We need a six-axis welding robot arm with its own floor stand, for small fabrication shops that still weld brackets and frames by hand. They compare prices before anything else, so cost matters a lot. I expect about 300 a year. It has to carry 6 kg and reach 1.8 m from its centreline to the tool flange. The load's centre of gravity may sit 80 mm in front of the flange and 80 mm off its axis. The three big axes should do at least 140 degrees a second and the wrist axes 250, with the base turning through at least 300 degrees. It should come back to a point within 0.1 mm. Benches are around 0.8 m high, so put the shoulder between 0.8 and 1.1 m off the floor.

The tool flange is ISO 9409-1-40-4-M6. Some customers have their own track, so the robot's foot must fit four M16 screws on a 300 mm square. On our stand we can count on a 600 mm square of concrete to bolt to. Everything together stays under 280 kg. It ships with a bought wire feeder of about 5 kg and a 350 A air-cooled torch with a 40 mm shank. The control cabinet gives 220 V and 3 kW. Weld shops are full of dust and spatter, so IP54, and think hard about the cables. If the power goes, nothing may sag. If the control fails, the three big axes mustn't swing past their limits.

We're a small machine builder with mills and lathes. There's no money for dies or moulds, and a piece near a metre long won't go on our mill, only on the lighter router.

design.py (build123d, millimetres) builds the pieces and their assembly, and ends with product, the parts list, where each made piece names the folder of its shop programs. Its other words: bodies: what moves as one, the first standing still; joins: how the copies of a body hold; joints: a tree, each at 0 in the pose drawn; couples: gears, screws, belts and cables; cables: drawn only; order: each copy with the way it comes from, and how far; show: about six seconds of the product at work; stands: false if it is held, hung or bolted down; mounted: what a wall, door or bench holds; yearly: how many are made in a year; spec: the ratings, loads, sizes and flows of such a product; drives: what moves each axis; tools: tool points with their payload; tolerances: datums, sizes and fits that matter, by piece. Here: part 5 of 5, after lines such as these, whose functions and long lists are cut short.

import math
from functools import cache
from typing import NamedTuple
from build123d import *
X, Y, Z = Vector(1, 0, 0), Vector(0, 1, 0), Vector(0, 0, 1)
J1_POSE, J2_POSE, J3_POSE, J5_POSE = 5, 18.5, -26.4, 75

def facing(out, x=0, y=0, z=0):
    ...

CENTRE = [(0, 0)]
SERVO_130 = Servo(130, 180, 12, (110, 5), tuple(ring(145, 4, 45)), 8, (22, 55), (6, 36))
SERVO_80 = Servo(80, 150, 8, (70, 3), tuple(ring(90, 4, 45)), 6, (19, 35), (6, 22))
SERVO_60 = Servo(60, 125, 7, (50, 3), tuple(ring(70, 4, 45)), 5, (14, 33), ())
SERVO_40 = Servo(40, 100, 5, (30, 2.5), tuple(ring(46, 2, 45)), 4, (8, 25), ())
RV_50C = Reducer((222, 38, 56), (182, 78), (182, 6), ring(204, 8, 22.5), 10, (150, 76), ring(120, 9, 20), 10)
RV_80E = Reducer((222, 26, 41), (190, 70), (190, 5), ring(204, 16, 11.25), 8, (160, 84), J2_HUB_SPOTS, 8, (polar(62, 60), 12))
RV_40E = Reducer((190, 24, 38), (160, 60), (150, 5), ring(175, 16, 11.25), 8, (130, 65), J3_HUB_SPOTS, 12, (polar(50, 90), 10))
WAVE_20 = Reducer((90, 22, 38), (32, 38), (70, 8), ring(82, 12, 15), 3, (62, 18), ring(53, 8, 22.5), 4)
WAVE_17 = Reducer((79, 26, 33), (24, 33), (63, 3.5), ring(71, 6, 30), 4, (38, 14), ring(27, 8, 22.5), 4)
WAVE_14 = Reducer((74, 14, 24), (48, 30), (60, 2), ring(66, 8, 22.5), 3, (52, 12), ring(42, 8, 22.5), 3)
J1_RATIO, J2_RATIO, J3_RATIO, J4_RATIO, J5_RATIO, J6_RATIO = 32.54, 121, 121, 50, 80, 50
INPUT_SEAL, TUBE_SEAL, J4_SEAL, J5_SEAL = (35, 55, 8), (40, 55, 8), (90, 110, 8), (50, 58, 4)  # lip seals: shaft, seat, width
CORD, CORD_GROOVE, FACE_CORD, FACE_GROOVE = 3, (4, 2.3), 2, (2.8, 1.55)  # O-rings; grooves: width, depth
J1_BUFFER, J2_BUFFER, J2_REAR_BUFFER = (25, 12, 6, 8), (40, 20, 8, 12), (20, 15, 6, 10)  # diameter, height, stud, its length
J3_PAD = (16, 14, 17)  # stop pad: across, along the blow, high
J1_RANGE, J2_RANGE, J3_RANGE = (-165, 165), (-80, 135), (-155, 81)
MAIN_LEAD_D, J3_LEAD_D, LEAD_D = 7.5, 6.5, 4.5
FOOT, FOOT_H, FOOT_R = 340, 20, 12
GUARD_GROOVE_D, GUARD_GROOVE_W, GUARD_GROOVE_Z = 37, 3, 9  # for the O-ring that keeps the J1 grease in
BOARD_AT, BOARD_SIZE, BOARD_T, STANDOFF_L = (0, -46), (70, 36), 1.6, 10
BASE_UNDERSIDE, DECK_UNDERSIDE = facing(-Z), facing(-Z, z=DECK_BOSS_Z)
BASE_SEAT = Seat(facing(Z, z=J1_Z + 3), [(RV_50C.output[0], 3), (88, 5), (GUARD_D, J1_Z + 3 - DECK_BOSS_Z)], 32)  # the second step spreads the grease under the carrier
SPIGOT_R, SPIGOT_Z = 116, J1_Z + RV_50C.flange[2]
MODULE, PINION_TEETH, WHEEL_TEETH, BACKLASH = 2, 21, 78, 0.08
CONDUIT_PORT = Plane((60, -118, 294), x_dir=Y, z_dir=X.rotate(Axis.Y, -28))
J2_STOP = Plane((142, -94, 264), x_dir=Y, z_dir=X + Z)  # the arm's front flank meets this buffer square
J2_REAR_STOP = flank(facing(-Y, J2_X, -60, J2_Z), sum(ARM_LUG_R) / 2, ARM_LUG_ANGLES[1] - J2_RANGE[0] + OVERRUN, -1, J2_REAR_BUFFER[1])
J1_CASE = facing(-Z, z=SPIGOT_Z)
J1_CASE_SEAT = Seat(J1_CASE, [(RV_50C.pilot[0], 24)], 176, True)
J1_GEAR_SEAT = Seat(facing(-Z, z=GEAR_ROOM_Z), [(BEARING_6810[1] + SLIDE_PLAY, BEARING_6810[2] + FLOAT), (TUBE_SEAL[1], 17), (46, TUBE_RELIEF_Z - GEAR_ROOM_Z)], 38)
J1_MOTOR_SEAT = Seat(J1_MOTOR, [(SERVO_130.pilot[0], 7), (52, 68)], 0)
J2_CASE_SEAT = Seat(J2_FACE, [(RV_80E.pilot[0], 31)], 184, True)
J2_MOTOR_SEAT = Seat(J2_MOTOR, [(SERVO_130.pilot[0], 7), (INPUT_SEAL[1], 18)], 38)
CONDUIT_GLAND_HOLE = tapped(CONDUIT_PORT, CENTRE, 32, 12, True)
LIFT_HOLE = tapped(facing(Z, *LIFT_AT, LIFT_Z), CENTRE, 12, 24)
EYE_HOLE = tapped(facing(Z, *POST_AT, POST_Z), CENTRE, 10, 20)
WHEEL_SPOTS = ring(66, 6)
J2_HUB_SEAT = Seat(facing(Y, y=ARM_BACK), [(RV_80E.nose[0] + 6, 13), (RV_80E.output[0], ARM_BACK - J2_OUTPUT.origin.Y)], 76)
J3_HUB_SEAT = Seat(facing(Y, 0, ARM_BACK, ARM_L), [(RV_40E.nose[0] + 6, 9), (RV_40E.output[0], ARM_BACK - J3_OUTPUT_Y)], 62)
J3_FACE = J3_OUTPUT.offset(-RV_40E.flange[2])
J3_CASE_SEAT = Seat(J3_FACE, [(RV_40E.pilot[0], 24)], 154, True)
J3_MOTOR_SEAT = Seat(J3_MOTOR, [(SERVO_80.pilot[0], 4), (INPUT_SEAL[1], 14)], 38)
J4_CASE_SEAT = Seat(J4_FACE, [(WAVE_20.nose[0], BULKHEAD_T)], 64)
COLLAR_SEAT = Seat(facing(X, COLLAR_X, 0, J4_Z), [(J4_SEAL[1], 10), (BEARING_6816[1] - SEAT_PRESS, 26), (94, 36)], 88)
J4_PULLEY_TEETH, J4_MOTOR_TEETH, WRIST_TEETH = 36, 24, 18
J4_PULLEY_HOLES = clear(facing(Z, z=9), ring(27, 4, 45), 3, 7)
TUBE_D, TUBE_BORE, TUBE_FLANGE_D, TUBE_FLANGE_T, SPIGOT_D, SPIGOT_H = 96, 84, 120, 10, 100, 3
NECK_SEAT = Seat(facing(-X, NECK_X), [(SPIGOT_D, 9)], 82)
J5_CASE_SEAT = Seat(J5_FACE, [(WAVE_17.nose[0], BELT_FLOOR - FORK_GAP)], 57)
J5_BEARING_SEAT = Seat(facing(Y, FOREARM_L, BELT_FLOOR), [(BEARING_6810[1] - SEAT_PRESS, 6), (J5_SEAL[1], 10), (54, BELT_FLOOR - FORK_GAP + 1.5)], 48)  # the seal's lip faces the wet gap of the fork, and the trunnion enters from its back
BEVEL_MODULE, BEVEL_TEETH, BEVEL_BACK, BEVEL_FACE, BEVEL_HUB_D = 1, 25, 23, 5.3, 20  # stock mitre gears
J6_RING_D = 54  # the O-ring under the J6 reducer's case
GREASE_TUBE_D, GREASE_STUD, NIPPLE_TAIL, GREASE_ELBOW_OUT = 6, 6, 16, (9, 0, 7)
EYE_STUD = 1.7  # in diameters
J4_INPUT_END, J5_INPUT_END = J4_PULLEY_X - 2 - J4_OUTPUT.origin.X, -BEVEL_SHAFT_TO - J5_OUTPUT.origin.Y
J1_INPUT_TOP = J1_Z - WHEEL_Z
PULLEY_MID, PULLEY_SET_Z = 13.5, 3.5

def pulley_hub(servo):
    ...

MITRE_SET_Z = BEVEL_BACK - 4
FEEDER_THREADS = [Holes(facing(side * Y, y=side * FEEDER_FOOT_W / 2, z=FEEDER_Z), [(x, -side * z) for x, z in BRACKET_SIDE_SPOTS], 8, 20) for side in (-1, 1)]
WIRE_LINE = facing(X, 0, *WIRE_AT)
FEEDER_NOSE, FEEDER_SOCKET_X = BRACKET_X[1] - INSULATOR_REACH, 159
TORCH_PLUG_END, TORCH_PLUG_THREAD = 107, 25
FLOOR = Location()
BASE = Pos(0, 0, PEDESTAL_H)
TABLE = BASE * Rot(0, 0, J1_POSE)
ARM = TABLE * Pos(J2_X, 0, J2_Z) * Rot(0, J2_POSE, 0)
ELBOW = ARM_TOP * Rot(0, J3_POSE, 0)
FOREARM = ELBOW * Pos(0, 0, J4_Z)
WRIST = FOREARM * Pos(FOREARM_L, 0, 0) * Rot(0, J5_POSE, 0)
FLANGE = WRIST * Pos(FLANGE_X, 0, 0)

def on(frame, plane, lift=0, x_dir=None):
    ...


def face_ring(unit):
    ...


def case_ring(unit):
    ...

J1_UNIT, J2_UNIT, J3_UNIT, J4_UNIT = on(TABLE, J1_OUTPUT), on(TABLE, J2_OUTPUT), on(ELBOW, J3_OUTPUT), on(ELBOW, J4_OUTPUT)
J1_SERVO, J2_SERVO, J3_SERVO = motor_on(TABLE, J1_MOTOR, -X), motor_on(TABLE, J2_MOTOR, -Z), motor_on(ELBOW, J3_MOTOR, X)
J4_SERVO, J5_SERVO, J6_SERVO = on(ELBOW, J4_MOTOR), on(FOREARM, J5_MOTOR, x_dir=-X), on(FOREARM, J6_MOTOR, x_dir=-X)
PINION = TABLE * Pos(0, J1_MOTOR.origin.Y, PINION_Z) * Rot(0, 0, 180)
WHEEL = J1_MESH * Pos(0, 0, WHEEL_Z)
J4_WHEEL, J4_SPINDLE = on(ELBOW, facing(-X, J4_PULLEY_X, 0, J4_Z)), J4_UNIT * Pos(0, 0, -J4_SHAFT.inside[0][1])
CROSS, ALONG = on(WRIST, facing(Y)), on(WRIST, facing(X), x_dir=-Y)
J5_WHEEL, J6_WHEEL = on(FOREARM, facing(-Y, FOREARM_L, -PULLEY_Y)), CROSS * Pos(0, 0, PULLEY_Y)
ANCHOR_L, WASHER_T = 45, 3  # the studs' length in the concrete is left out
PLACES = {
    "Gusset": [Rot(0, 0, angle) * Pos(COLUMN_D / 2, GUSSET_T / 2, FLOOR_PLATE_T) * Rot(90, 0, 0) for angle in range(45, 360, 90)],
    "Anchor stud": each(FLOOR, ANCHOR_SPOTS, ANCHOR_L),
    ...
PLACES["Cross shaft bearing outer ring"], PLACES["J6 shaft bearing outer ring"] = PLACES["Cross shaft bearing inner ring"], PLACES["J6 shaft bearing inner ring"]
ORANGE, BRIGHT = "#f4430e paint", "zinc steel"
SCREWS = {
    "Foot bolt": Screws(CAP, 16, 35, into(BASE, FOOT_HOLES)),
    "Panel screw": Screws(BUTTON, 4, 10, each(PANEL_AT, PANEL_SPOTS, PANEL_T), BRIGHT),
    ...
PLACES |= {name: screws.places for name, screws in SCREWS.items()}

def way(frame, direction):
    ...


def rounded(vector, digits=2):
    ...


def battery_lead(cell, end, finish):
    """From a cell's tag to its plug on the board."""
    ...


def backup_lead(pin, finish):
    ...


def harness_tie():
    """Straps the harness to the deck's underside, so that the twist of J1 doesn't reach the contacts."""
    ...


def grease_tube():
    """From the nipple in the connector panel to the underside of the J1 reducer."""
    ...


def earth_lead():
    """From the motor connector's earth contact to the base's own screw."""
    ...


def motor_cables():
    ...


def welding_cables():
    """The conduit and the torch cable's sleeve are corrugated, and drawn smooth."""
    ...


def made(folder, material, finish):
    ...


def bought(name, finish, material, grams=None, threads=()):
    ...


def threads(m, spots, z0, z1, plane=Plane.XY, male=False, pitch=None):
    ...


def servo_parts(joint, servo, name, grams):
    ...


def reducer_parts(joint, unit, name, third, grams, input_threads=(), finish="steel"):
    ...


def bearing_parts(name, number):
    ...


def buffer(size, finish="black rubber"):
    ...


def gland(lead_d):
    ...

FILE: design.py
def eyebolt(m):
    return bought(f"eyebolt DIN 580 M{m}", BRIGHT, "steel", threads=threads(m, CENTRE, 0, -EYE_STUD * m, male=True))


def lip_seal(size):
    return bought("radial lip seal {}x{}x{} NBR".format(*size), "black rubber", "rubber NBR")


def o_ring(d, cord):
    return {"bought": f"ORING {d:g}x{cord:g}", "material": "rubber NBR"}


def motor_pulley(teeth, servo):
    return bought(f"timing pulley HTD 5M {teeth} teeth, flanged, bore {servo.shaft[0]}", "aluminium", "aluminium 6061-T6", threads=threads(3, CENTRE, pulley_hub(servo) / 2, servo.shaft[0] / 2, facing(X, z=PULLEY_SET_Z)))


def belt(length):
    return bought(f"toothed belt HTD {length}-5M-9, 5 mm pitch", "black rubber", "rubber CR")


BLACK_PAINT, GREY_PAINT = "#232428 paint", "#55565a paint"
MAIN_SERVO = "AC servo motor 130 frame, 220 V 2 kW 9 A, 7.7 N m, peak 23 N m, 3300 rpm, shaft seal, 24 V brake 12 N m, 17-bit absolute encoder"
J3_SERVO_NAME = "AC servo motor 80 frame, 220 V 1 kW 5 A, 3.2 N m, peak 9.6 N m, 4500 rpm, 24 V brake 4 N m, 17-bit absolute encoder"
J4_SERVO_NAME = "AC servo motor 60 frame, 220 V 400 W 2.8 A, 1.27 N m, peak 3.8 N m, 5000 rpm, 24 V brake 1.5 N m, 17-bit absolute encoder"
WRIST_SERVO = "AC servo motor 40 frame, 220 V 100 W 1.1 A, 0.32 N m, peak 0.95 N m, 6000 rpm, 24 V brake 0.35 N m, 17-bit absolute encoder"
FEEDER, TORCH = "MIG feeder unit with gear motor 24 V 80 W and gas valve", "robot MIG torch 350 A, air cooled, with collision sensor"
MOTOR_CONNECTOR = "heavy-duty connector set Han 16 B with coded K 6/36 insert, 6 poles 40 A 690 V, 36 poles 10 A and earth, latched"
ENCODER_CONNECTOR = "heavy-duty connector set Han 10 B with coded 42 DD insert, 42 poles 10 A and earth, latched"
WRIST_CONNECTOR = "keyed, latched panel connector pair Mini-Universal Mate-N-Lok with strain-relief hoods, {} poles, 600 V 9 A"
BEVEL_BEARING = "ball bearing 698-2RS, 8x19x6, radial clearance MC5"  # both rings are pressed into steel; its lips keep the mitre gears' grease from the J6 belt and the J6 reducer
GLAND = "cable gland M20 IP68 with two-hole insert {} + {}"
ALLOY = "aluminium A356"
SHEET, GEAR_STEEL, WROUGHT = "steel DC01", "case-hardening steel 16MnCr5", "aluminium 6061-T6"

PIECES = {
    "Floor plate": made("floor_plate", "mild steel S235", BLACK_PAINT),
    "Column": made("column", "mild steel S235", BLACK_PAINT),
    "Gusset": made("gusset", "mild steel S235", BLACK_PAINT),
    "Top plate": made("top_plate", "mild steel S235", BLACK_PAINT),
    "Base": made("base", "cast iron", ORANGE),
    "Connector panel": made("connector_panel", SHEET, ORANGE),
    "Box lid": made("box_lid", SHEET, GREY_PAINT),
    "Battery door": made("battery_door", SHEET, ORANGE),
    "Panel gasket": made("panel_gasket", "rubber NBR", "black rubber"),
    "Lid gasket": made("lid_gasket", "rubber NBR", "black rubber"),
    "Door gasket": made("door_gasket", "rubber NBR", "black rubber"),
    "Battery clamp": made("battery_clamp", "galvanised steel DX51D", BRIGHT),
    "Battery board": made("battery_board", "FR4", "green plastic"),
    "Rating plate": made("rating_plate", "aluminium 5052-H32", "aluminium"),
    "Guard tube": made("guard_tube", "steel C45", "steel"),
    "J1 centre gear": made("j1_centre_gear", GEAR_STEEL, "steel"),
    "J1 pinion": made("j1_pinion", GEAR_STEEL, "steel"),
    "Pinion washer": made("pinion_washer", SHEET, "steel"),
    "Turntable": made("turntable", "ductile iron", ORANGE),
    "Side cover": made("side_cover", SHEET, ORANGE),
    "Deck cover": made("deck_cover", SHEET, GREY_PAINT),
    "Side gasket": made("side_gasket", "rubber NBR", "black rubber"),
    "Deck gasket": made("deck_gasket", "rubber NBR", "black rubber"),
    "Lower arm": made("lower_arm", ALLOY, ORANGE),
    "Elbow housing": made("elbow_housing", ALLOY, ORANGE),
    "Elbow cover": made("elbow_cover", ALLOY, ORANGE),
    "Elbow gasket": made("elbow_gasket", "rubber NBR", "black rubber"),
    "J4 motor plate": made("j4_motor_plate", "mild steel S235", BRIGHT),
    "J4 pulley": made("j4_pulley", WROUGHT, "aluminium"),
    "J4 shaft": made("j4_shaft", "steel C45", "steel"),
    "Cable sleeve": made("cable_sleeve", "acetal (POM)", "white plastic"),
    "J4 hub": made("j4_hub", "steel C45", ORANGE),
    "Forearm tube": made("forearm_tube", ALLOY, ORANGE),
    "Wrist housing": made("wrist_housing", ALLOY, ORANGE),
    "Wrist cover": made("wrist_cover", ALLOY, ORANGE),
    "Wrist gasket": made("wrist_gasket", "rubber NBR", "black rubber"),
    "Wrist motor plate": made("wrist_motor_plate", "mild steel S235", BRIGHT),
    "Wrist pulley": made("wrist_pulley", WROUGHT, "aluminium"),
    "Tilt body": made("tilt_body", ALLOY, ORANGE),
    "Trunnion": made("trunnion", "steel C45", "steel"),
    "J6 sleeve": made("j6_sleeve", "steel C45", "steel"),
    "Bevel shaft": made("bevel_shaft", "alloy steel 42CrMo4", "steel"),
    "Tool flange": made("tool_flange", "steel C45", "blackened steel"),
    "Torch holder": made("torch_holder", WROUGHT, "aluminium"),
    "Torch cap": made("torch_cap", WROUGHT, "aluminium"),
    "Feeder bracket": made("feeder_bracket", SHEET, "#141416 paint"),
    "Harness plate": made("harness_plate", "galvanised steel DX51D", BRIGHT),
    "Tie bar": made("tie_bar", "galvanised steel DX51D", BRIGHT),
    "Anchor stud": {"bought": f"ROD M16x{ANCHOR_L}", "finish": BRIGHT},
    "Anchor washer": {"bought": "ISO7089 M16", "finish": BRIGHT},
    "Anchor nut": {"bought": "ISO4032 M16", "finish": BRIGHT},
    "Board standoff": {"bought": f"STANDOFF M3x{STANDOFF_L}"},
    "Holder dowel": {"bought": "ISO2338 6x12"},
    "J2 hub dowel": {"bought": "ISO2338 12x24"}, "J3 hub dowel": {"bought": "ISO2338 10x20"}, "Tube dowel": {"bought": "ISO2338 4x12"},
    "J2 hub washer": bought("hardened washer ISO 7092 8, 300 HV", ORANGE, "steel"), "J3 hub washer": {"bought": "ISO7089 M12", "finish": ORANGE},
    "Motor socket": bought(MOTOR_CONNECTOR, "#9a9c9e paint", "aluminium A380", 240), "Motor hood": bought(MOTOR_CONNECTOR, "#9a9c9e paint", "aluminium A380", 310),
    "Encoder socket": bought(ENCODER_CONNECTOR, "#9a9c9e paint", "aluminium A380", 180), "Encoder hood": bought(ENCODER_CONNECTOR, "#9a9c9e paint", "aluminium A380", 240),
    "J1 grease nipple": bought("bulkhead grease nipple DIN 71412 M8 with tube tail", BRIGHT, "steel", threads=threads(8, CENTRE, 0, -GREASE_STUD, male=True)),
    "J1 grease elbow": bought("elbow fitting M8 for 6 mm grease tube", "nickel", "brass C360", threads=threads(8, CENTRE, 0, -GREASE_STUD, male=True)),
    "Earth lug": bought("serrated ring terminal M5 for 2.5 mm2", "nickel", "copper"),
    "Wrist power socket": bought(WRIST_CONNECTOR.format(12), "white plastic", "PA6 V0"), "Wrist power plug": bought(WRIST_CONNECTOR.format(12), "white plastic", "PA6 V0"),
    "Wrist signal socket": bought(WRIST_CONNECTOR.format(15), "white plastic", "PA6 V0"), "Wrist signal plug": bought(WRIST_CONNECTOR.format(15), "white plastic", "PA6 V0"),
    "Encoder battery": bought("encoder back-up pack, two primary cells ER26500, 3.6 V, with leads and plugs", "#5b3f9e plastic", "steel", 110),
    "Cell pad": bought("self-adhesive foam pad 44 x 48 x 3", "black rubber", "foam"),
    "J1 stop buffer": buffer(J1_BUFFER), "J2 stop buffer": buffer(J2_BUFFER, ORANGE), "J2 rear stop buffer": buffer(J2_REAR_BUFFER),
    "J3 stop pad": bought("stop pad, polyurethane 90 Shore A on a steel sleeve, {} x {} x {}".format(*J3_PAD), "black rubber", "TPU"),
    "Eyebolt": eyebolt(EYE_HOLE.d), "Lifting eyebolt": eyebolt(LIFT_HOLE.d),
    "Deck gland": gland(MAIN_LEAD_D), "J2 lead gland": gland(MAIN_LEAD_D), "J3 lead gland": gland(J3_LEAD_D),
    "Conduit gland": bought("straight gland M32 IP66 for 30 mm corrugated conduit", "#2b2c30 plastic", "PA6", threads=threads(CONDUIT_GLAND_HOLE.d, CENTRE, 0, -CONDUIT_GLAND_HOLE.depth, male=True)),
    "Base tie mount": bought("screw-on cable tie mount M4", "white plastic", "PA6"),
    "Arm tie mount": bought("screw-on cable tie mount M4", "white plastic", "PA6"),
    "Elbow tie mount": bought("screw-on cable tie mount M4", "white plastic", "PA6"),
    "Conduit saddle": bought("conduit saddle 30 mm", BRIGHT, "steel"),
    "Conduit elbow": bought("flanged elbow fitting IP66 for 30 mm corrugated conduit", "#2b2c30 plastic", "PA6"),
    "Guard tube seal": lip_seal(TUBE_SEAL), "J2 input seal": lip_seal(INPUT_SEAL), "J3 input seal": lip_seal(INPUT_SEAL), "J4 seal": lip_seal(J4_SEAL), "J5 seal": lip_seal(J5_SEAL),
    "J1 case O-ring": o_ring(case_ring(RV_50C), CORD), "J2 case O-ring": o_ring(case_ring(RV_80E), CORD), "J3 case O-ring": o_ring(case_ring(RV_40E), CORD),
    "J1 motor O-ring": o_ring(SERVO_130.pilot[0] - 5, 2.5), "Guard tube O-ring": o_ring(GUARD_GROOVE_D, FACE_CORD), "J6 case O-ring": o_ring(J6_RING_D, FACE_CORD),
    "J1 output O-ring": o_ring(face_ring(RV_50C), FACE_CORD), "J2 hub O-ring": o_ring(face_ring(RV_80E), FACE_CORD), "J3 hub O-ring": o_ring(face_ring(RV_40E), FACE_CORD),
    "J4 motor pulley": motor_pulley(J4_MOTOR_TEETH, SERVO_60), "Wrist motor pulley": motor_pulley(WRIST_TEETH, SERVO_40),
    "J4 belt": belt(315), "J5 belt": belt(350), "J6 belt": belt(470),
    "Mitre gear": bought("mitre gear module 1, 25 teeth, hardened, bore 8", "steel", "steel", threads=threads(3, CENTRE, BEVEL_HUB_D / 2, 4, facing(X, z=MITRE_SET_Z))),
    "Circlip": bought("circlip DIN 471 8x0.8", "blackened steel", "spring steel") | {"flexible": True},
    "Feeder foot": bought(FEEDER, "black plastic", "PA6-GF30", 900, [t for holes in FEEDER_THREADS for t in threads(8, holes.spots, 0, -holes.depth, holes.face)]),
    "Feeder case": bought(FEEDER, "aluminium", "aluminium A380", 2400, threads(24, CENTRE, FEEDER_NOSE, FEEDER_SOCKET_X, WIRE_LINE, pitch=1.5)),
    "Feeder motor": bought(FEEDER, "aluminium", "steel", 1900),
    "Rear brush cap": bought(FEEDER, "black plastic", "bakelite"),
    "Front brush cap": bought(FEEDER, "black plastic", "bakelite"),
    "Insulating flange": bought("insulating flange for a Euro torch socket", "black plastic", "PA6-GF30"),
    "Torch plug": bought("Euro torch cable plug", "#1b1c20 plastic", "brass C360", 300, threads(24, CENTRE, 0, -TORCH_PLUG_THREAD, male=True, pitch=1.5)),
    "Torch boot": bought(TORCH, "#20242e plastic", "PA6", 80),
    "Torch body": bought(TORCH, "aluminium", WROUGHT, 750),
    "Torch neck": bought(TORCH, "#5d6c84 paint", "copper", 160),
    "Torch nozzle": bought(TORCH, "nickel", "copper", 70),
    **servo_parts("J1", SERVO_130, MAIN_SERVO, 9500), **servo_parts("J2", SERVO_130, MAIN_SERVO, 9500), **servo_parts("J3", SERVO_80, J3_SERVO_NAME, 3800),
    **servo_parts("J4", SERVO_60, J4_SERVO_NAME, 1700), **servo_parts("J5", SERVO_40, WRIST_SERVO, 650), **servo_parts("J6", SERVO_40, WRIST_SERVO, 650),
    **reducer_parts("J1", RV_50C, "hollow cycloidal reducer RV-50C, ratio 32.54, 490 N m, with angular-contact main bearings", "reducer input", (6000, 7900, 700), threads(5, WHEEL_SPOTS, J1_INPUT_TOP, J1_INPUT_TOP + 10)),
    **reducer_parts("J2", RV_80E, "cycloidal reducer RV-80E, ratio 121, 784 N m, with angular-contact main bearings", "reducer input gear", (4600, 8100, 400)),
    **reducer_parts("J3", RV_40E, "cycloidal reducer RV-40E, ratio 121, 412 N m, with angular-contact main bearings", "reducer input gear", (3400, 5550, 350)),
    **reducer_parts("J4", WAVE_20, "hollow strain wave reducer size 20, ratio 50, with crossed roller bearing", "wave generator", (800, 380, 140), threads(3, J4_PULLEY_HOLES.spots, J4_INPUT_END, J4_INPUT_END + 8)),
    **reducer_parts("J5", WAVE_17, "strain wave reducer size 17, ratio 80, with crossed roller bearing and input shaft", "wave generator", (440, 120, 120)),
    **reducer_parts("J6", WAVE_14, "strain wave reducer size 14, ratio 50, with crossed roller bearing", "wave generator", (280, 180, 60), finish=ORANGE),
    **bearing_parts("J1 gear bearing", "ball bearing 6810, 50x65x7"), **bearing_parts("J5 bearing", "ball bearing 6810-2RS, 50x65x7"), **bearing_parts("J4 bearing", "ball bearing 6816-2RS, 80x100x10"),
    **bearing_parts("Cross shaft bearing", BEVEL_BEARING), **bearing_parts("J6 shaft bearing", BEVEL_BEARING),
    **{name: {"bought": f"{s.standard} M{s.m}x{s.length}", "finish": s.finish} for name, s in SCREWS.items()},
}


def copies(names):
    """Every copy of the pieces named; a name that ends in its number is one copy."""
    names = [name.strip() for name in names.split(",")]
    return [copy for name in names for copy in ([f"{name}-{k + 1}" for k in range(len(PLACES.get(name, CENTRE)))] if name in PIECES else [name])]


def housed(joint):
    """What stands still of a joint's motor."""
    return ", ".join(name for part in ("stator", "brake", "encoder", "power plug", "signal plug") if (name := f"{joint} motor {part}") in PIECES)


def motor(joint):
    return f"{housed(joint)}, {joint} motor rotor"


def rings(name):
    return f"{name} inner ring, {name} outer ring"


BODIES = {
    "frame": "Floor plate, Base",
    "turntable": f"Turntable, J1 reducer case, J1 case O-ring, J1 case screw, J1 gear bearing outer ring, Guard tube seal, {housed('J1')}, J1 motor screw, J1 motor O-ring, J1 grease plug, "
                 f"Side gasket, Side cover, Side cover screw, Deck gasket, Deck cover, Deck cover screw, Deck gland, Conduit gland, J2 lead gland, Eyebolt, Lifting eyebolt, J2 reducer case, J2 case O-ring, J2 case screw, "
                 f"J2 input seal, {housed('J2')}, J2 motor screw, J2 grease plug, J2 stop buffer, J2 rear stop buffer",
    "J1 input": "J1 reducer input, J1 centre gear, J1 centre gear screw, J1 gear bearing inner ring",
    "J1 rotor": "J1 motor rotor, J1 key, J1 pinion, Pinion washer, J1 pinion screw with thread lock",
    "J2 rotor": "J2 motor rotor, J2 key, J2 reducer input gear, J2 input screw",
    "lower arm": "Lower arm, J2 reducer output, J2 hub O-ring, J2 hub dowel, J2 hub washer, J2 hub screw, J3 reducer output, J3 hub O-ring, J3 hub dowel, J3 hub washer, J3 hub screw, "
                 "Hub grease plug, Arm tie mount, Arm tie screw, Conduit saddle, Saddle screw",
    "elbow": f"Elbow housing, J3 reducer case, J3 case O-ring, J3 case screw, J3 input seal, {housed('J3')}, J3 motor screw, J3 grease plug, J3 stop pad, J3 pad screw, Elbow gasket, Elbow cover, "
             f"Elbow cover screw, Conduit elbow, Fitting screw, J3 lead gland, Elbow tie mount, Elbow tie screw, J4 reducer case, J4 case screw, {housed('J4')}, J4 motor screw, J4 motor plate, "
             f"J4 plate screw with thread lock, J4 belt, J4 bearing outer ring, J4 seal, Harness plate, Harness screw, Wrist power socket, Wrist power plug, Wrist signal socket, Wrist signal plug, "
             f"Feeder bracket, Bracket screw, Near feeder screw, Far feeder screw, Feeder foot, Feeder case, Feeder motor, Rear brush cap, Front brush cap, Insulating flange, Torch plug",
    "J3 rotor": "J3 motor rotor, J3 key, J3 reducer input gear, J3 input screw",
    "J4 input": "J4 wave generator, J4 pulley, J4 pulley screw",
    "J4 rotor": "J4 motor rotor, J4 motor pulley, J4 motor set screw",
    "forearm": f"Wrist housing, J4 reducer output, J4 shaft, J4 shaft screw, Cable sleeve, J4 hub, J4 hub screw, J4 bearing inner ring, Forearm tube, Rear tube screw, Front tube screw, "
               f"Tube dowel-1, Tube dowel-2, Tie bar, Tie bar screw, "
               f"Wrist gasket, Wrist cover, Near wrist cover screw, Far wrist cover screw, {housed('J5')}, {housed('J6')}, J5 motor screw, J6 motor screw, Wrist motor plate-1, Wrist motor plate-2, "
               f"J5 plate screw with thread lock, J6 plate screw with thread lock, J5 belt, J6 belt, J5 reducer case, J5 case screw, J5 bearing outer ring, J5 seal",
    "J5 input": "J5 wave generator, Wrist pulley-1, J5 pulley set screw",
    "J5 rotor": "J5 motor rotor, Wrist motor pulley-1, J5 motor set screw",
    "J6 rotor": "J6 motor rotor, Wrist motor pulley-2, J6 motor set screw",
    "wrist": "Tilt body, J5 reducer output, J5 output screw, J5 bearing inner ring, Trunnion, Trunnion screw, J6 sleeve, J6 sleeve screw, Wrist grease plug, "
             "Cross shaft bearing outer ring, J6 shaft bearing outer ring, J6 reducer case, J6 case O-ring, J6 case screw",
    "J6 cross shaft": "Bevel shaft-1, Mitre gear-1, Cross gear set screw, Circlip-1, Cross shaft bearing inner ring, Wrist pulley-2, J6 pulley set screw",
    "J6 input": "Bevel shaft-2, Mitre gear-2, J6 gear set screw, Circlip-2, J6 shaft bearing inner ring, J6 wave generator",
    "flange": "Tool flange, J6 reducer output, Tool flange screw, Holder dowel, Torch holder, Holder screw, Torch cap, Cap screw, Torch boot, Torch body, Torch neck, Torch nozzle",
}

JOINS = {
    "weld": [("Column", "Floor plate"), ("Column", "Top plate"), ("Gusset", "Column"), ("Gusset", "Floor plate")],
    "glue": [("Rating plate", "Base"), ("Cell pad", "Battery door"),
             ("J1 gear bearing outer ring", "Turntable")],  # oil-proof anaerobic retaining compound of medium strength, so that the reducer can be drawn
    "clamp": [("Torch body", "Torch cap")],
    # The standoffs are self-clinching, the dowels are m6 pins in H7 holes,
    # and these bearing rings are light fits (k5, K7) that are pushed home with retaining compound
    "press": [("Board standoff", "Connector panel"), ("J1 gear bearing inner ring", "J1 centre gear"), ("Guard tube seal", "Turntable"),
              ("J2 input seal", "Turntable"), ("J3 input seal", "Elbow housing"), ("J4 seal", "Elbow housing"), ("J5 seal", "Wrist housing"),
              ("J2 hub dowel", "J2 reducer output"), ("J3 hub dowel", "J3 reducer output"), ("Tube dowel-1", "J4 hub"), ("Tube dowel-2", "Wrist housing"),
              ("J4 bearing outer ring", "Elbow housing"), ("J4 bearing inner ring", "J4 hub"), ("J5 bearing outer ring", "Wrist housing"), ("J5 bearing inner ring", "Trunnion"),
              ("Cross shaft bearing outer ring", "Trunnion"), ("Cross shaft bearing inner ring", "Bevel shaft-1"), ("J6 shaft bearing outer ring", "J6 sleeve"), ("J6 shaft bearing inner ring", "Bevel shaft-2"),
              ("Holder dowel", "Tool flange")],
    # A circlip is opened with pliers and let into its groove
    "snap": [("Circlip-1", "Bevel shaft-1"), ("Circlip-2", "Bevel shaft-2"), ("Wrist power socket", "Harness plate"), ("Wrist signal socket", "Harness plate")],
}


# ---------------------------------------------------------------- joints and order of assembly
def hinge(name, parent, child, frame, axis, limits=None, pose=0):
    joint = {"name": name, "type": "hinge", "on": parent, "moves": child, "at": rounded(frame.position, 4), "axis": rounded(way(frame, axis), 6)}
    return joint | ({"range": [end - pose for end in limits]} if limits else {})


def spindle(body, parent, frame, axis):
    return hinge(body, parent, body, frame, axis)


def couple(follows, drive, between, **how):
    return {"follows": follows, "drive": drive, "between": copies(between), **how}


def drive(joint, rated, peak, speed):
    return {"joint": joint, "by": copies(f"{joint} motor stator, {joint} motor rotor"), "rated": rated, "peak": peak, "speed": speed, "brake": True}


def put(names, frame=None, side=Z, travel=60, **how):
    what = [names] if names[0] == "@" else copies(names)
    return {"put": what, **how} | ({"from": rounded(way(frame, side), 6), "travel": travel} if frame else {})


def fasten(*names):
    return [put(name, SCREWS[name].places[0], Z, SCREWS[name].length + 2) for name in names]


def fasten_sideways(name, frame, axis, reach):
    """Screws that are brought in from the side, toward an axis, before they go down their holes."""
    steps, axis = [], way(frame, axis)
    for copy, place in zip(copies(name), PLACES[name]):
        off = place.position - frame.position
        steps.append({"put": [copy], "path": [rounded(way(place, Z) * (SCREWS[name].length + 2), 4), rounded((off - axis * off.dot(axis)).normalized() * reach, 4)]})
    return steps


def group(name, frame, side, travel, *steps):
    return [{"group": name, "steps": list(steps)}, put("@" + name, frame, side, travel)]


def stretch(name):
    return put(name, in_place="opened")


def cycloidal_joint(joint, servo, unit):
    """Seal, reducer and motor of J2 or J3. The input gear is put with its reducer, but really goes in on the motor's shaft."""
    return [put(f"{joint} input seal", servo, -Z, 30),
            *group(f"{joint} reducer", unit, Z, 110, put(f"{joint} reducer case, {joint} reducer output, {joint} reducer input gear"), stretch(f"{joint} case O-ring"), put(f"{joint} hub O-ring", unit, Z, 10), put(f"{joint} hub dowel", unit, Z, 15)),
            *fasten(f"{joint} case screw"),
            *group(f"{joint} motor", servo, -Z, 70, put(motor(joint)), put(f"{joint} key", servo, X, 10)),
            *fasten(f"{joint} motor screw", f"{joint} input screw", f"{joint} grease plug")]


def belt_motor(joint, servo, plate_name, pulley, travel):
    return [*group(f"{joint} motor", servo, Z, travel, put(motor(joint)), put(plate_name, servo, Z, 40), *fasten(f"{joint} motor screw"), put(pulley, servo, Z, 30), *fasten(f"{joint} motor set screw")),
            *fasten(f"{joint} plate screw with thread lock"), put(f"{joint} belt", in_place="wound")]  # the endless belt is laid on, and tensioned by sliding the motor


def cartridge(name, housing, frame, k, travel, *first):
    """A bevel shaft with its bearings, built up in its sleeve. The first bearing goes on the shaft, then into the sleeve by its outer ring;
    the second is pressed by both rings, with shaft and sleeve on a stepped anvil."""
    def pair(n):
        return f"{name} shaft bearing inner ring-{n}, {name} shaft bearing outer ring-{n}"

    return group(f"{name} cartridge", frame, Z, travel, put(housing), *first,
                 *group(f"{name} shaft", frame, -Z, 60, put(f"Bevel shaft-{k}"), put(pair(1), frame, Z, 60)), put(pair(2), frame, Z, 30),
                 put(f"Circlip-{k}", frame, Z, 22), put(f"Mitre gear-{k}", frame, -Z, 18), *fasten(f"{name} gear set screw"))


THROUGH_PANEL = [[0, 0, 24], [-120, 0, 0]]

# The harness is threaded before the J4 to J6 motors go in, each of which is plugged outside its window; the wrist leads pass the J4 sleeve with their crimp contacts,
# which are then pushed into the plugs. The gear rooms are filled with grease last. None of this is a step here
# The trunnion's shoulder, the J5 reducer's flange and output face and the forearm tube's two flanges have no room for an O-ring: they and their screws go together with anaerobic flange sealant
# The rear tube screws are driven through the front flange's empty holes, the front ones with an angled key.
# To be lifted, the torch is turned aside to J6 = 90, and the arm folded to J2 = 30, J3 = 81, J5 = -110 and slung from the M12 eye on the shoulder, which then lies over its centre of gravity; the M10 eye takes a steadying line.
ORDER = [
    put("Floor plate"), put("Column", FLOOR), put("Gusset", FLOOR), put("Top plate", FLOOR), put("Anchor stud", FLOOR), put("Anchor washer", FLOOR), put("Anchor nut", FLOOR),
    *group("waist", FLOOR, Z, 60,
           put("Turntable"), put("Guard tube seal", TABLE, -Z, 100),
           *group("J1 reducer", TABLE, -Z, 90, put("J1 reducer case, J1 reducer output, J1 reducer input"), stretch("J1 case O-ring"), put("J1 centre gear", TABLE), *fasten("J1 centre gear screw"),
                  put(rings("J1 gear bearing"), TABLE, Z, 10)),  # the bearing covers the screws, and is pressed on with a forked anvil under the gear
           *fasten("J1 case screw"), put("J1 output O-ring", BASE, -Z, 10),
           *group("base", BASE, -Z, 140, put("Base"), *[put(f"J1 stop buffer-{k + 1}", place, Z, 12) for k, place in enumerate(PLACES["J1 stop buffer"])], *fasten("Fixture plug"),
                  put("J1 grease elbow", BASE, -Z, 40), put("Base tie mount", BASE, -Z, 40), *fasten("Base tie screw")),
           *fasten("J1 output screw"), *group("guard tube", BASE, -Z, 200, put("Guard tube"), stretch("Guard tube O-ring")), *fasten("Guard tube screw")),
    *fasten_sideways("Foot bolt", BASE, Z, 120), *fasten("J1 grease plug"), put("J1 motor O-ring", TABLE, Z, 20),
    put("Deck gasket", TABLE, Z, 10), *group("deck cover", TABLE, Z, 10, put("Deck cover"), put("Deck gland", TABLE, Z, 10)), *fasten("Deck cover screw"),
    *group("J1 motor", TABLE, Z, 200, put(motor("J1")), put("J1 key", J1_SERVO, X, 10), put("J1 pinion", J1_SERVO), put("Pinion washer", J1_SERVO, Z, 10), *fasten("J1 pinion screw with thread lock")),
    *fasten("J1 motor screw"),
    *cycloidal_joint("J2", J2_SERVO, J2_UNIT), put("J2 stop buffer", on(TABLE, J2_STOP), Z, 14), put("J2 rear stop buffer", on(TABLE, J2_REAR_STOP), Z, 12),
    put("Conduit gland", on(TABLE, CONDUIT_PORT), Z, 20), put("J2 lead gland", TABLE, Y, 20), put("Lifting eyebolt", TABLE, Z, 25),
    put("Lower arm", ARM, -Y), put("J2 hub washer", ARM, -Y, 10), *fasten("J2 hub screw"),

    *group("elbow", ELBOW, Y, 60, put("Elbow housing"), *cycloidal_joint("J3", J3_SERVO, J3_UNIT), put("J3 stop pad", ELBOW, -Y, 20), *fasten("J3 pad screw"), put("J3 lead gland", ELBOW, Y, 20)),
    put("J3 hub washer", ARM, -Y, 10), *fasten("J3 hub screw", "Hub grease plug"),
    *group("J4 reducer", ELBOW, -X, 290, put("J4 reducer case, J4 reducer output, J4 wave generator"), put("Cable sleeve", ELBOW, X, 70), put("J4 shaft", ELBOW, X, 20), *fasten("J4 shaft screw")),
    *fasten("J4 case screw"), put("J4 pulley", ELBOW, -X, 30), *fasten("J4 pulley screw"),
    *belt_motor("J4", J4_SERVO, "J4 motor plate", "J4 motor pulley", 170),
    put(rings("J4 bearing"), ELBOW, X, 40), put("J4 seal", ELBOW, X, 20), *group("J4 hub", ELBOW, X, 40, put("J4 hub"), put("Tube dowel-1", ELBOW, X, 10)), *fasten("J4 hub screw"),
    put("Forearm tube", ELBOW, X, 20), *fasten_sideways("Rear tube screw", FOREARM, X, 60),
    *group("wrist", ELBOW, X, 20,
           put("Wrist housing"), put("Tube dowel-2", FOREARM, -X, 10), put("Tie bar", FOREARM, -X, 20), *fasten("Tie bar screw"),
           put("Tilt body", FOREARM, X, 110), put("J5 reducer case, J5 reducer output, J5 wave generator", FOREARM, -Y, 50), *fasten("J5 case screw", "J5 output screw"),
           put("J5 seal", FOREARM, Y, 30), *cartridge("J6", "J6 sleeve", ALONG, 2, 70), *fasten("J6 sleeve screw"),
           *cartridge("Cross", "Trunnion", CROSS, 1, 60, put(rings("J5 bearing"), CROSS, -Z, 35)), *fasten("Trunnion screw", "Wrist grease plug"),  # a stepped ram pushes trunnion and outer ring together
           put("J6 case O-ring", WRIST, X, 10), put("J6 reducer case, J6 reducer output, J6 wave generator", WRIST, X, 30), *fasten("J6 case screw"),
           *group("tool flange", WRIST, X, 10, put("Tool flange"), put("Holder dowel", FLANGE, X, 10)), *fasten("Tool flange screw"),
           *group("J5 pulley", J5_WHEEL, Z, 30, put("Wrist pulley-1"), *fasten("J5 pulley set screw")), *group("J6 pulley", J6_WHEEL, Z, 30, put("Wrist pulley-2"), *fasten("J6 pulley set screw")),
           *belt_motor("J5", J5_SERVO, "Wrist motor plate-1", "Wrist motor pulley-1", 120), *belt_motor("J6", J6_SERVO, "Wrist motor plate-2", "Wrist motor pulley-2", 120)),
    *fasten_sideways("Front tube screw", FOREARM, X, 60),
    *group("harness plate", ELBOW, -X, 60, put("Harness plate"), put("Wrist power socket, Wrist power plug", ELBOW, -X, 40), put("Wrist signal socket, Wrist signal plug", ELBOW, -X, 40)), *fasten("Harness screw"),
    put("Conduit elbow", ELBOW, -Y, 20), put("Conduit saddle", ARM, -Y), put("Arm tie mount", ARM, -Y, 20), put("Elbow tie mount", ELBOW, -Y, 20),
    *fasten("Fitting screw", "Saddle screw", "Arm tie screw", "Elbow tie screw"),
    put("Wrist gasket-1", FOREARM, -Y, 30), put("Wrist cover-1", FOREARM, -Y, 30), put("Wrist gasket-2", FOREARM, Y, 30), put("Wrist cover-2", FOREARM, Y, 30),
    put("Elbow gasket", ELBOW, -X, 30), put("Elbow cover", ELBOW, -X, 30), *fasten("Near wrist cover screw", "Far wrist cover screw", "Elbow cover screw"),
    put("Side gasket", TABLE, -Y, 30), put("Side cover", TABLE, -Y, 30), *fasten("Side cover screw"), put("Eyebolt", TABLE, Z, 25),
    *[put(name, path=THROUGH_PANEL) for name in ("Earth lug", "Earth screw")],
    put("Panel gasket", BASE, -X, 10), put("Door gasket", BASE, Y, 10), put("Lid gasket", BASE, Z, 10),
    *group("connector panel", BASE, -X, 40, put("Connector panel"), put("Board standoff", BASE, -X, 20), put("Battery board", BASE, X, 10), *fasten("Board screw"),
           put("J1 grease nipple", BASE, -X, 20), put("Motor socket, Motor hood", BASE, -X, 30), put("Encoder socket, Encoder hood", BASE, -X, 30), *fasten("Socket screw")),  # the hoods are really latched on last, with the cabinet's cables
    *group("battery door", BASE, Y, 50, put("Battery door"), put("Cell pad", BASE, -Y, 10), put("Encoder battery", BASE, -Y, 30), put("Battery clamp", BASE, -Y, 40), *fasten("Battery clamp screw")),
    put("Box lid", BASE, Z, 10), *fasten("Panel screw", "Door screw", "Lid screw"), put("Rating plate", BASE, -Y, 10),
    put("Feeder bracket", ELBOW, Z, 20), *fasten("Bracket screw"), put("Feeder foot, Feeder case, Feeder motor, Rear brush cap, Front brush cap", ELBOW, Z, 140), *fasten("Near feeder screw", "Far feeder screw"),
    put("Insulating flange", ELBOW, X, 20), put("Torch plug", ELBOW, X, 30),
    put("Torch holder", FLANGE, X, 20), *fasten("Holder screw"),
    put("Torch boot, Torch body, Torch neck, Torch nozzle", FLANGE, Z, 30), put("Torch cap", FLANGE, Z, 30), *fasten("Cap screw"),
]


def held_close(datum, *seats):
    """datum: a point on the face that the piece seats on; each seat is (seat, step, position), the first also datum B."""
    features = [{"at": rounded(seat.face.offset(1.5 - seat.steps[k][1]).from_local_coords((0, seat.steps[k][0] / 2))), "size": "H7", "position": position, "ra": 1.6} for seat, k, position in seats]
    return {"general": "ISO 2768-mK", "datums": [rounded(datum), features[0]["at"]], "features": features}


IN_LINE, PLACED = 0.03, 0.05  # an input gear hangs on its motor's shaft, so the motor's seat is in line with the reducer's
CALIBRATED = 0.25  # the lower arm's two seats carry separate bearings, and their distance is measured into the controller


def pose(seconds, *angles, **how):
    return {"move": {f"J{k + 1}": angle for k, angle in enumerate(angles)}, "seconds": seconds, **how}


product = {
    "name": "Six-axis arc-welding robot arm on a pedestal",
    "yearly": 300,
    "pieces": PIECES,
    "bodies": {body: copies(names) for body, names in BODIES.items()},
    "joins": [[a, b, kind] for kind, pairs in JOINS.items() for first, second in pairs for a in copies(first) for b in copies(second)],
    # The ranges are the bare robot's: with torch and outer leads fitted, the controller's limits on J1 and J4 to J6 are set narrower
    "joints": [
        hinge("J1", "frame", "turntable", TABLE, Z, J1_RANGE, J1_POSE),
        hinge("J2", "turntable", "lower arm", ARM, Y, J2_RANGE, J2_POSE),
        hinge("J3", "lower arm", "elbow", ELBOW, Y, J3_RANGE, J3_POSE),
        hinge("J4", "elbow", "forearm", FOREARM, X, (-180, 180)),
        hinge("J5", "forearm", "wrist", WRIST, Y, (-130, 130), J5_POSE),
        hinge("J6", "wrist", "flange", FLANGE, X, (-360, 360)),
        spindle("J1 input", "turntable", WHEEL, Z), spindle("J1 rotor", "turntable", PINION, Z),
        spindle("J2 rotor", "turntable", J2_SERVO, -Z), spindle("J3 rotor", "elbow", J3_SERVO, -Z),
        spindle("J4 input", "elbow", J4_WHEEL, -Z), spindle("J4 rotor", "elbow", J4_SERVO, -Z),
        spindle("J5 input", "forearm", J5_WHEEL, -Z), spindle("J5 rotor", "forearm", J5_SERVO, -Z),
        spindle("J6 input", "wrist", ALONG, Z), spindle("J6 cross shaft", "wrist", CROSS, Z), spindle("J6 rotor", "forearm", J6_SERVO, Z),
    ],
    "couples": [
        couple("J1 input", "J1", "J1 reducer input, J1 reducer output", ratio=J1_RATIO, unit=True),
        couple("J1 rotor", "J1 input", "J1 pinion, J1 centre gear", ratio=-WHEEL_TEETH / PINION_TEETH),
        couple("J2 rotor", "J2", "J2 reducer input gear, J2 reducer output", ratio=J2_RATIO, unit=True),
        couple("J3 rotor", "J3", "J3 reducer input gear, J3 reducer output", ratio=-J3_RATIO, unit=True),
        couple("J4 input", "J4", "J4 wave generator, J4 reducer output", ratio=-J4_RATIO, unit=True),
        couple("J4 rotor", "J4 input", "J4 motor pulley, J4 pulley", belt="J4 belt-1"),
        couple("J5 input", "J5", "J5 wave generator, J5 reducer output", ratio=-J5_RATIO, unit=True),
        couple("J5 rotor", "J5 input", "Wrist motor pulley-1, Wrist pulley-1", belt="J5 belt-1"),
        couple("J6 input", "J6", "J6 wave generator, J6 reducer output", ratio=-J6_RATIO, unit=True),
        couple("J6 cross shaft", "J6 input", "Mitre gear-1, Mitre gear-2", ratio=-1),
        # The cross shaft lies on the J5 axis, so the J6 motor also turns one degree for each of J5; the ratio leaves that out
        couple("J6 rotor", "J6 cross shaft", "Wrist motor pulley-2, Wrist pulley-2", belt="J6 belt-1"),
    ],
    # The lesser of the reducer's rating and the motor's torque through the gearing (80 % of it in the cycloidal, 70 % in the strain wave drives).
    "drives": [drive("J1", 490, 1225, 160), drive("J2", 745, 1960, 160), drive("J3", 310, 925, 160), drive("J4", 25, 56, 300), drive("J5", 18, 43, 300), drive("J6", 6, 18, 500) | {"with": "J5"}],
    "tools": [{"on": "Tool flange-1", "at": rounded(FLANGE.position), "payload_kg": 6}],
    # Rails, all from the control cabinet, which holds the six servo drivers and whose two-channel stop cuts them and drops the brakes:
    #   3 x 220 V motor phases, motor socket: J1 and J2 9 A (27 A peak, 4 x 1.5 mm2) on its six 40 A poles; J3 5 A (15 A, 4 x 0.75) on two 10 A poles a phase;
    #     J4 2.8 A (8.4 A), J5 and J6 1.1 A (3.3 A; 4 x 0.3) on one; one orange cable a motor, thin-wall ETFE cores
    #   protective earth, motor socket: a green-yellow lead from its leading earth contact to the base's own screw, and a core to each motor's frame
    #   24 V for the six brakes, motor socket: 0.8 A each on J1 and J2, 0.5 A on J3, 0.3 A each on J4 to J6; a pair in each orange cable. Phases and brakes take 27 of the 36 small poles
    #   5 V 0.15 A and serial data for each encoder, encoder socket; one screened green cable a motor
    #   3.6 V 0.2 mA encoder back-up: two cells, each fused on the battery board, encoder socket, a pair in each green cable
    # Under the elbow's rear cover the cables of J5 and J6 are parted by two connectors that don't fit each other: motors and brakes on 12 poles, with long earth pins; encoders and screens on 14 of 15.
    # From the welding source: 350 A (black lead), gas (grey), and 24 V 5 A for the feeder with the collision sensor's signal (grey); the torch cable carries current, gas, wire and signal on.
    # The wire's drum and liner, the work lead and the cabinet's two cables belong to the cell and are left out
    "cables": [*motor_cables(), *welding_cables(), earth_lead(), harness_tie(), grease_tube(),
               *[battery_lead(cell, end, finish) for cell in (0, 1) for end, finish in enumerate(("red plastic", "black plastic"))], backup_lead(0, "red plastic"), backup_lead(1, "black plastic")],
    "tolerances": {
        "Base": held_close(BASE_UNDERSIDE.from_local_coords((FOOT / 2 - 40, FOOT / 2 - 10)), (BASE_SEAT, 0, PLACED)),
        "Turntable": held_close(J1_CASE.from_local_coords((0, SPIGOT_R - 4)), (J1_CASE_SEAT, 0, PLACED), (J1_GEAR_SEAT, 0, PLACED), (J1_MOTOR_SEAT, 0, PLACED), (J2_CASE_SEAT, 0, IN_LINE), (J2_MOTOR_SEAT, 0, IN_LINE)),
        "Lower arm": held_close(J2_HUB_SEAT.face.offset(-J2_HUB_SEAT.steps[1][1]).origin, (J2_HUB_SEAT, 1, CALIBRATED), (J3_HUB_SEAT, 1, CALIBRATED)),
        "Elbow housing": held_close(J3_FACE.from_local_coords((0, 96)), (J3_CASE_SEAT, 0, IN_LINE), (J3_MOTOR_SEAT, 0, IN_LINE), (J4_CASE_SEAT, 0, PLACED), (COLLAR_SEAT, 1, PLACED)),
        "Wrist housing": held_close(NECK_SEAT.face.from_local_coords((0, TUBE_FLANGE_D / 2 - 3)), (NECK_SEAT, 0, PLACED), (J5_CASE_SEAT, 0, PLACED), (J5_BEARING_SEAT, 0, PLACED)),
    },
    "order": ORDER,
    "show": [pose(1.2, -25.9, -23.8, 68.3, 50.8, -54.1, -25), pose(0.4, -24.2, -18.9, 70.1, 57.3, -60.4, -25),
             pose(0.8, -10.7, -23.1, 75.2, 60.5, -67.8, -25, steady=True), pose(0.8, 3.6, -22.9, 76.3, 63.2, -75.6, -25, steady=True), pose(0.8, 17, -18.5, 73.3, 64.7, -82.8, -25, steady=True),
             pose(1.4, 35, 5, 5, -30, 50, 60), pose(0.8, 0, 0, 0, 0, 0, 0)],
    "stands": False,
    "mounted": copies("Floor plate, Anchor stud"),
    # The mass is an estimate: 175 kg for the arm, 65 kg for the pedestal, 8 kg for feeder and torch.
    "spec": {"grams": 248000, "ip": 54, "volts": 220, "watts": 3000, "mates": [["Base-1", "holes 300"], ["Tool flange-1", "PCD 40"]]},
}
